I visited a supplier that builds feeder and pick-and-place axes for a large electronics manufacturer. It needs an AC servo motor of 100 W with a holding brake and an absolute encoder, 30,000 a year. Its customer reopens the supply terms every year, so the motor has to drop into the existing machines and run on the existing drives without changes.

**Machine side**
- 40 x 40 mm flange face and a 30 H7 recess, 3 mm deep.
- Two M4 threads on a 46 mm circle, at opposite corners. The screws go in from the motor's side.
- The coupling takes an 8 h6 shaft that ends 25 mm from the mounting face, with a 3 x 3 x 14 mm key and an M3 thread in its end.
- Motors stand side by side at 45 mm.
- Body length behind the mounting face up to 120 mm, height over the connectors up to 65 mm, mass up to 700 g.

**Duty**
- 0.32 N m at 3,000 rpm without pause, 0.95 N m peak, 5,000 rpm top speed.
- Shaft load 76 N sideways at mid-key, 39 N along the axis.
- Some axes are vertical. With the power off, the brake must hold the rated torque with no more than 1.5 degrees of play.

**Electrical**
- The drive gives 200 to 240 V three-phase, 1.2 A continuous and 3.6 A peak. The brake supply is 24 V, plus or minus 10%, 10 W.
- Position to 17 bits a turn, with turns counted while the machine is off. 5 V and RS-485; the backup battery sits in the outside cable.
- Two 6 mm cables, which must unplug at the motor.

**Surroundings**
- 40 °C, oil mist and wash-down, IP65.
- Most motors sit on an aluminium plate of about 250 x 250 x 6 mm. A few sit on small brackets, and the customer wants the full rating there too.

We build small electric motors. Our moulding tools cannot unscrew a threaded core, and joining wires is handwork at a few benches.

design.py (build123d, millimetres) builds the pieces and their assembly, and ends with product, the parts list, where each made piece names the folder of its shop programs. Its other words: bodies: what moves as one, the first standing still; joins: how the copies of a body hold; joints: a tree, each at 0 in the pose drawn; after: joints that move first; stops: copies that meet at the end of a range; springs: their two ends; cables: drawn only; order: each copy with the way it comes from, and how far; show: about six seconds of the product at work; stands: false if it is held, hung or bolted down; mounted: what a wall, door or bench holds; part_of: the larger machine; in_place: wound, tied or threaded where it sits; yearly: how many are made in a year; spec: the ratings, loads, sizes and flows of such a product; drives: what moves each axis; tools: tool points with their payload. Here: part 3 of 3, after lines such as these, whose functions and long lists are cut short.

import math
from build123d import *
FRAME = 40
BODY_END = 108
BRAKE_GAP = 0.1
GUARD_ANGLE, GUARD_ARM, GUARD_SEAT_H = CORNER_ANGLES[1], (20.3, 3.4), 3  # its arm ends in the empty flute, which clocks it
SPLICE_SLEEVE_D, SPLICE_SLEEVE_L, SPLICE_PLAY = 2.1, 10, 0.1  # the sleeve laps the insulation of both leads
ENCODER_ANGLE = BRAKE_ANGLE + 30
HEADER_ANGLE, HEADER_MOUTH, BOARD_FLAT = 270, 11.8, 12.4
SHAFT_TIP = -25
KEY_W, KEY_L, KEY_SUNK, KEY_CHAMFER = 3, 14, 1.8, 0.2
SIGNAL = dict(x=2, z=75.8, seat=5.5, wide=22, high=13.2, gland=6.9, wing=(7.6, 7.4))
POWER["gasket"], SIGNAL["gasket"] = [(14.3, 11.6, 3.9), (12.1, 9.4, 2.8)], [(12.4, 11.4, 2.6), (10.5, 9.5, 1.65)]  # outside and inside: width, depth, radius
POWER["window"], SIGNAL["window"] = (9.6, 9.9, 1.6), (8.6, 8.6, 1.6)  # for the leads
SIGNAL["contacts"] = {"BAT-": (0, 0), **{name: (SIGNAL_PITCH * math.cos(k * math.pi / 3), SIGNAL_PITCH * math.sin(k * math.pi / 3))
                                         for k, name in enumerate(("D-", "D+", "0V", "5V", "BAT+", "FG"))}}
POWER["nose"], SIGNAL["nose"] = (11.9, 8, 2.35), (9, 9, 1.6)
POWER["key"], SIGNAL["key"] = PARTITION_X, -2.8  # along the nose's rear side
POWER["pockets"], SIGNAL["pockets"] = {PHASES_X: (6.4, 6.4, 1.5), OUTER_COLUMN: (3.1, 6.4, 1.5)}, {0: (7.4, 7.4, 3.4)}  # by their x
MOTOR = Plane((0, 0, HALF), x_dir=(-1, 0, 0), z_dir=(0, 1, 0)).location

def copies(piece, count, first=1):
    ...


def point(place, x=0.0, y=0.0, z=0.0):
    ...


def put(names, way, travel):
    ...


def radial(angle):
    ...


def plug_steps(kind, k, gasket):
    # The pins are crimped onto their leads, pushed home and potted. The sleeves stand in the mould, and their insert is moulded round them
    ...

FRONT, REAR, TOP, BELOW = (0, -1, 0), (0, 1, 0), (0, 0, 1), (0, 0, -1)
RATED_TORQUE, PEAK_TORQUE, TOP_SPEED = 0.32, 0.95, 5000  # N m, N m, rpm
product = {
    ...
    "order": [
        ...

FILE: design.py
        # Each sleeve is threaded onto its lead first, and slid over the splice once that is crimped
        *[{"group": f"splice {k}", "steps": [{"put": [f"Brake splice-{k}"]}, put(f"Splice sleeve-{k}", radial(GUARD_ANGLE + 90), SPLICE_SLEEVE_L)]} for k in (1, 2)],
        {"group": "magnet head", "steps": [{"put": ["Magnet carrier-1"]}, put("Encoder magnet-1", REAR, 5)]},
        {"group": "encoder", "steps": [{"put": ["Encoder board-1"]}, put("Board header-1", REAR, 5)]},
        {"group": "cover", "steps": [{"put": ["Encoder cover-1"]}, put("Cover gasket-1", FRONT, 4)]},
        *plug_steps("Power", 1, "Power gasket-1"), *plug_steps("Signal", 2, "Plug gasket-1"),
        {"group": "front end", "steps": [
            {"put": ["Housing-1"]},
            put(["Front bearing outer ring-1", "Front bearing inner ring-1"], REAR, 60),
            put("Circlip-1", REAR, 55),
            put("@stator", REAR, 52),  # wetted with retaining compound, into the housing at 115 C, which the front bearing bears
            # The power side is wired while the housing's rear is still open, and its slack is drawn back from there
            put("Earth tag-1", TOP, 8), put("Earth washer-1", TOP, 8), put("Earth screw-1", TOP, 10), put("@Power socket", TOP, 6)]},
        {"group": "motor", "steps": [  # built on the shaft, which stands on the anvil while the housings hang free, so that no press goes through a bearing's balls
            {"put": ["@rotor"]},
            put("@front end", FRONT, 86),  # the shaft stands on its rear shoulder; a sleeve through the empty seal seat presses on the inner ring
            # Turned over: from here the shaft stands on its tip in a cup anvil, with key and seal not yet fitted
            put("Lead guard-1", REAR, 48), put("Joint gasket-1", REAR, 38),
            put("@splice 1", REAR, 44), put("@splice 2", REAR, 44),  # crimped with the rear end held beside the motor, and bedded before it closes its last 15 mm
            # A centre in the shaft's rear end holds the rotor, and 24 V on the power socket frees the disc, so that the two lead-ins bring it onto the hub
            put("@rear end", REAR, 42),
            put(copies("Body screw", 2), REAR, 44),
            put(["Rear bearing outer ring-1", "Rear bearing inner ring-1"], REAR, 10)]},  # a sleeve presses on the inner ring; the outer one slides in its seat
        {"put": ["@motor"]},
        put("Wave washer-1", REAR, 5), put("@magnet head", REAR, 12), put("Shield-1", REAR, 10), put("Board holder-1", REAR, 12),
        put("@encoder", REAR, 6), put(copies("Board screw", 3), REAR, 20),
        put("Lead plug-1", radial(ENCODER_ANGLE + HEADER_ANGLE), 16),
        put("Plug gasket-2", TOP, 5), put("@Signal socket", TOP, 8), put(copies("Socket screw", 2), TOP, 16),
        put("@cover", REAR, 20), put(copies("Cover screw", 2), REAR, 32),
        put("Shaft seal-1", FRONT, 28), put("Shaft key-1", TOP, 20), put("Warning label-1", TOP, 10),
        put("@Power plug", TOP, 12), put(copies("Power plug screw", 2), TOP, 22),
        put("@Signal plug", TOP, 12), put(copies("Signal plug screw", 2), TOP, 28),
        put(copies("Mounting screw", 2), REAR, 118),
    ],
    "show": [
        {"move": {"brake": BRAKE_GAP}, "seconds": 0.4},
        {"move": {"shaft": 90}, "seconds": 0.8},
        {"move": {"shaft": -90}, "seconds": 1},
        {"move": {"shaft": 1080}, "seconds": 2.6, "steady": True},
        {"move": {"shaft": 720}, "seconds": 1},
        {"move": {"brake": 0}, "seconds": 0.4},
    ],
    "stands": False,
    "mounted": ["Housing-1", *copies("Mounting screw", 2)],
    "part_of": "servo axis of a machine",
    "spec": {
        "grams": 620,
        "size": [FRAME, BODY_END - SHAFT_TIP, FRAME + SIGNAL["seat"] + SIGNAL["high"]],
        "volts": 220, "watts": 100, "ip": 65,  # with a cable in each gland
        "mates": [["Housing-1", "PCD 46"], ["Shaft-1", "M3"]],
        "loads": [
            {"on": "Shaft-1", "newtons": 76, "way": list(BELOW), "at": point(MOTOR, z=SHAFT_TIP + KEY_L / 2)},
            {"on": "Shaft-1", "newtons": 39, "way": list(REAR), "at": point(MOTOR, z=SHAFT_TIP)},
            {"joint": "shaft", "newton_metres": PEAK_TORQUE},
        ],
    },
}
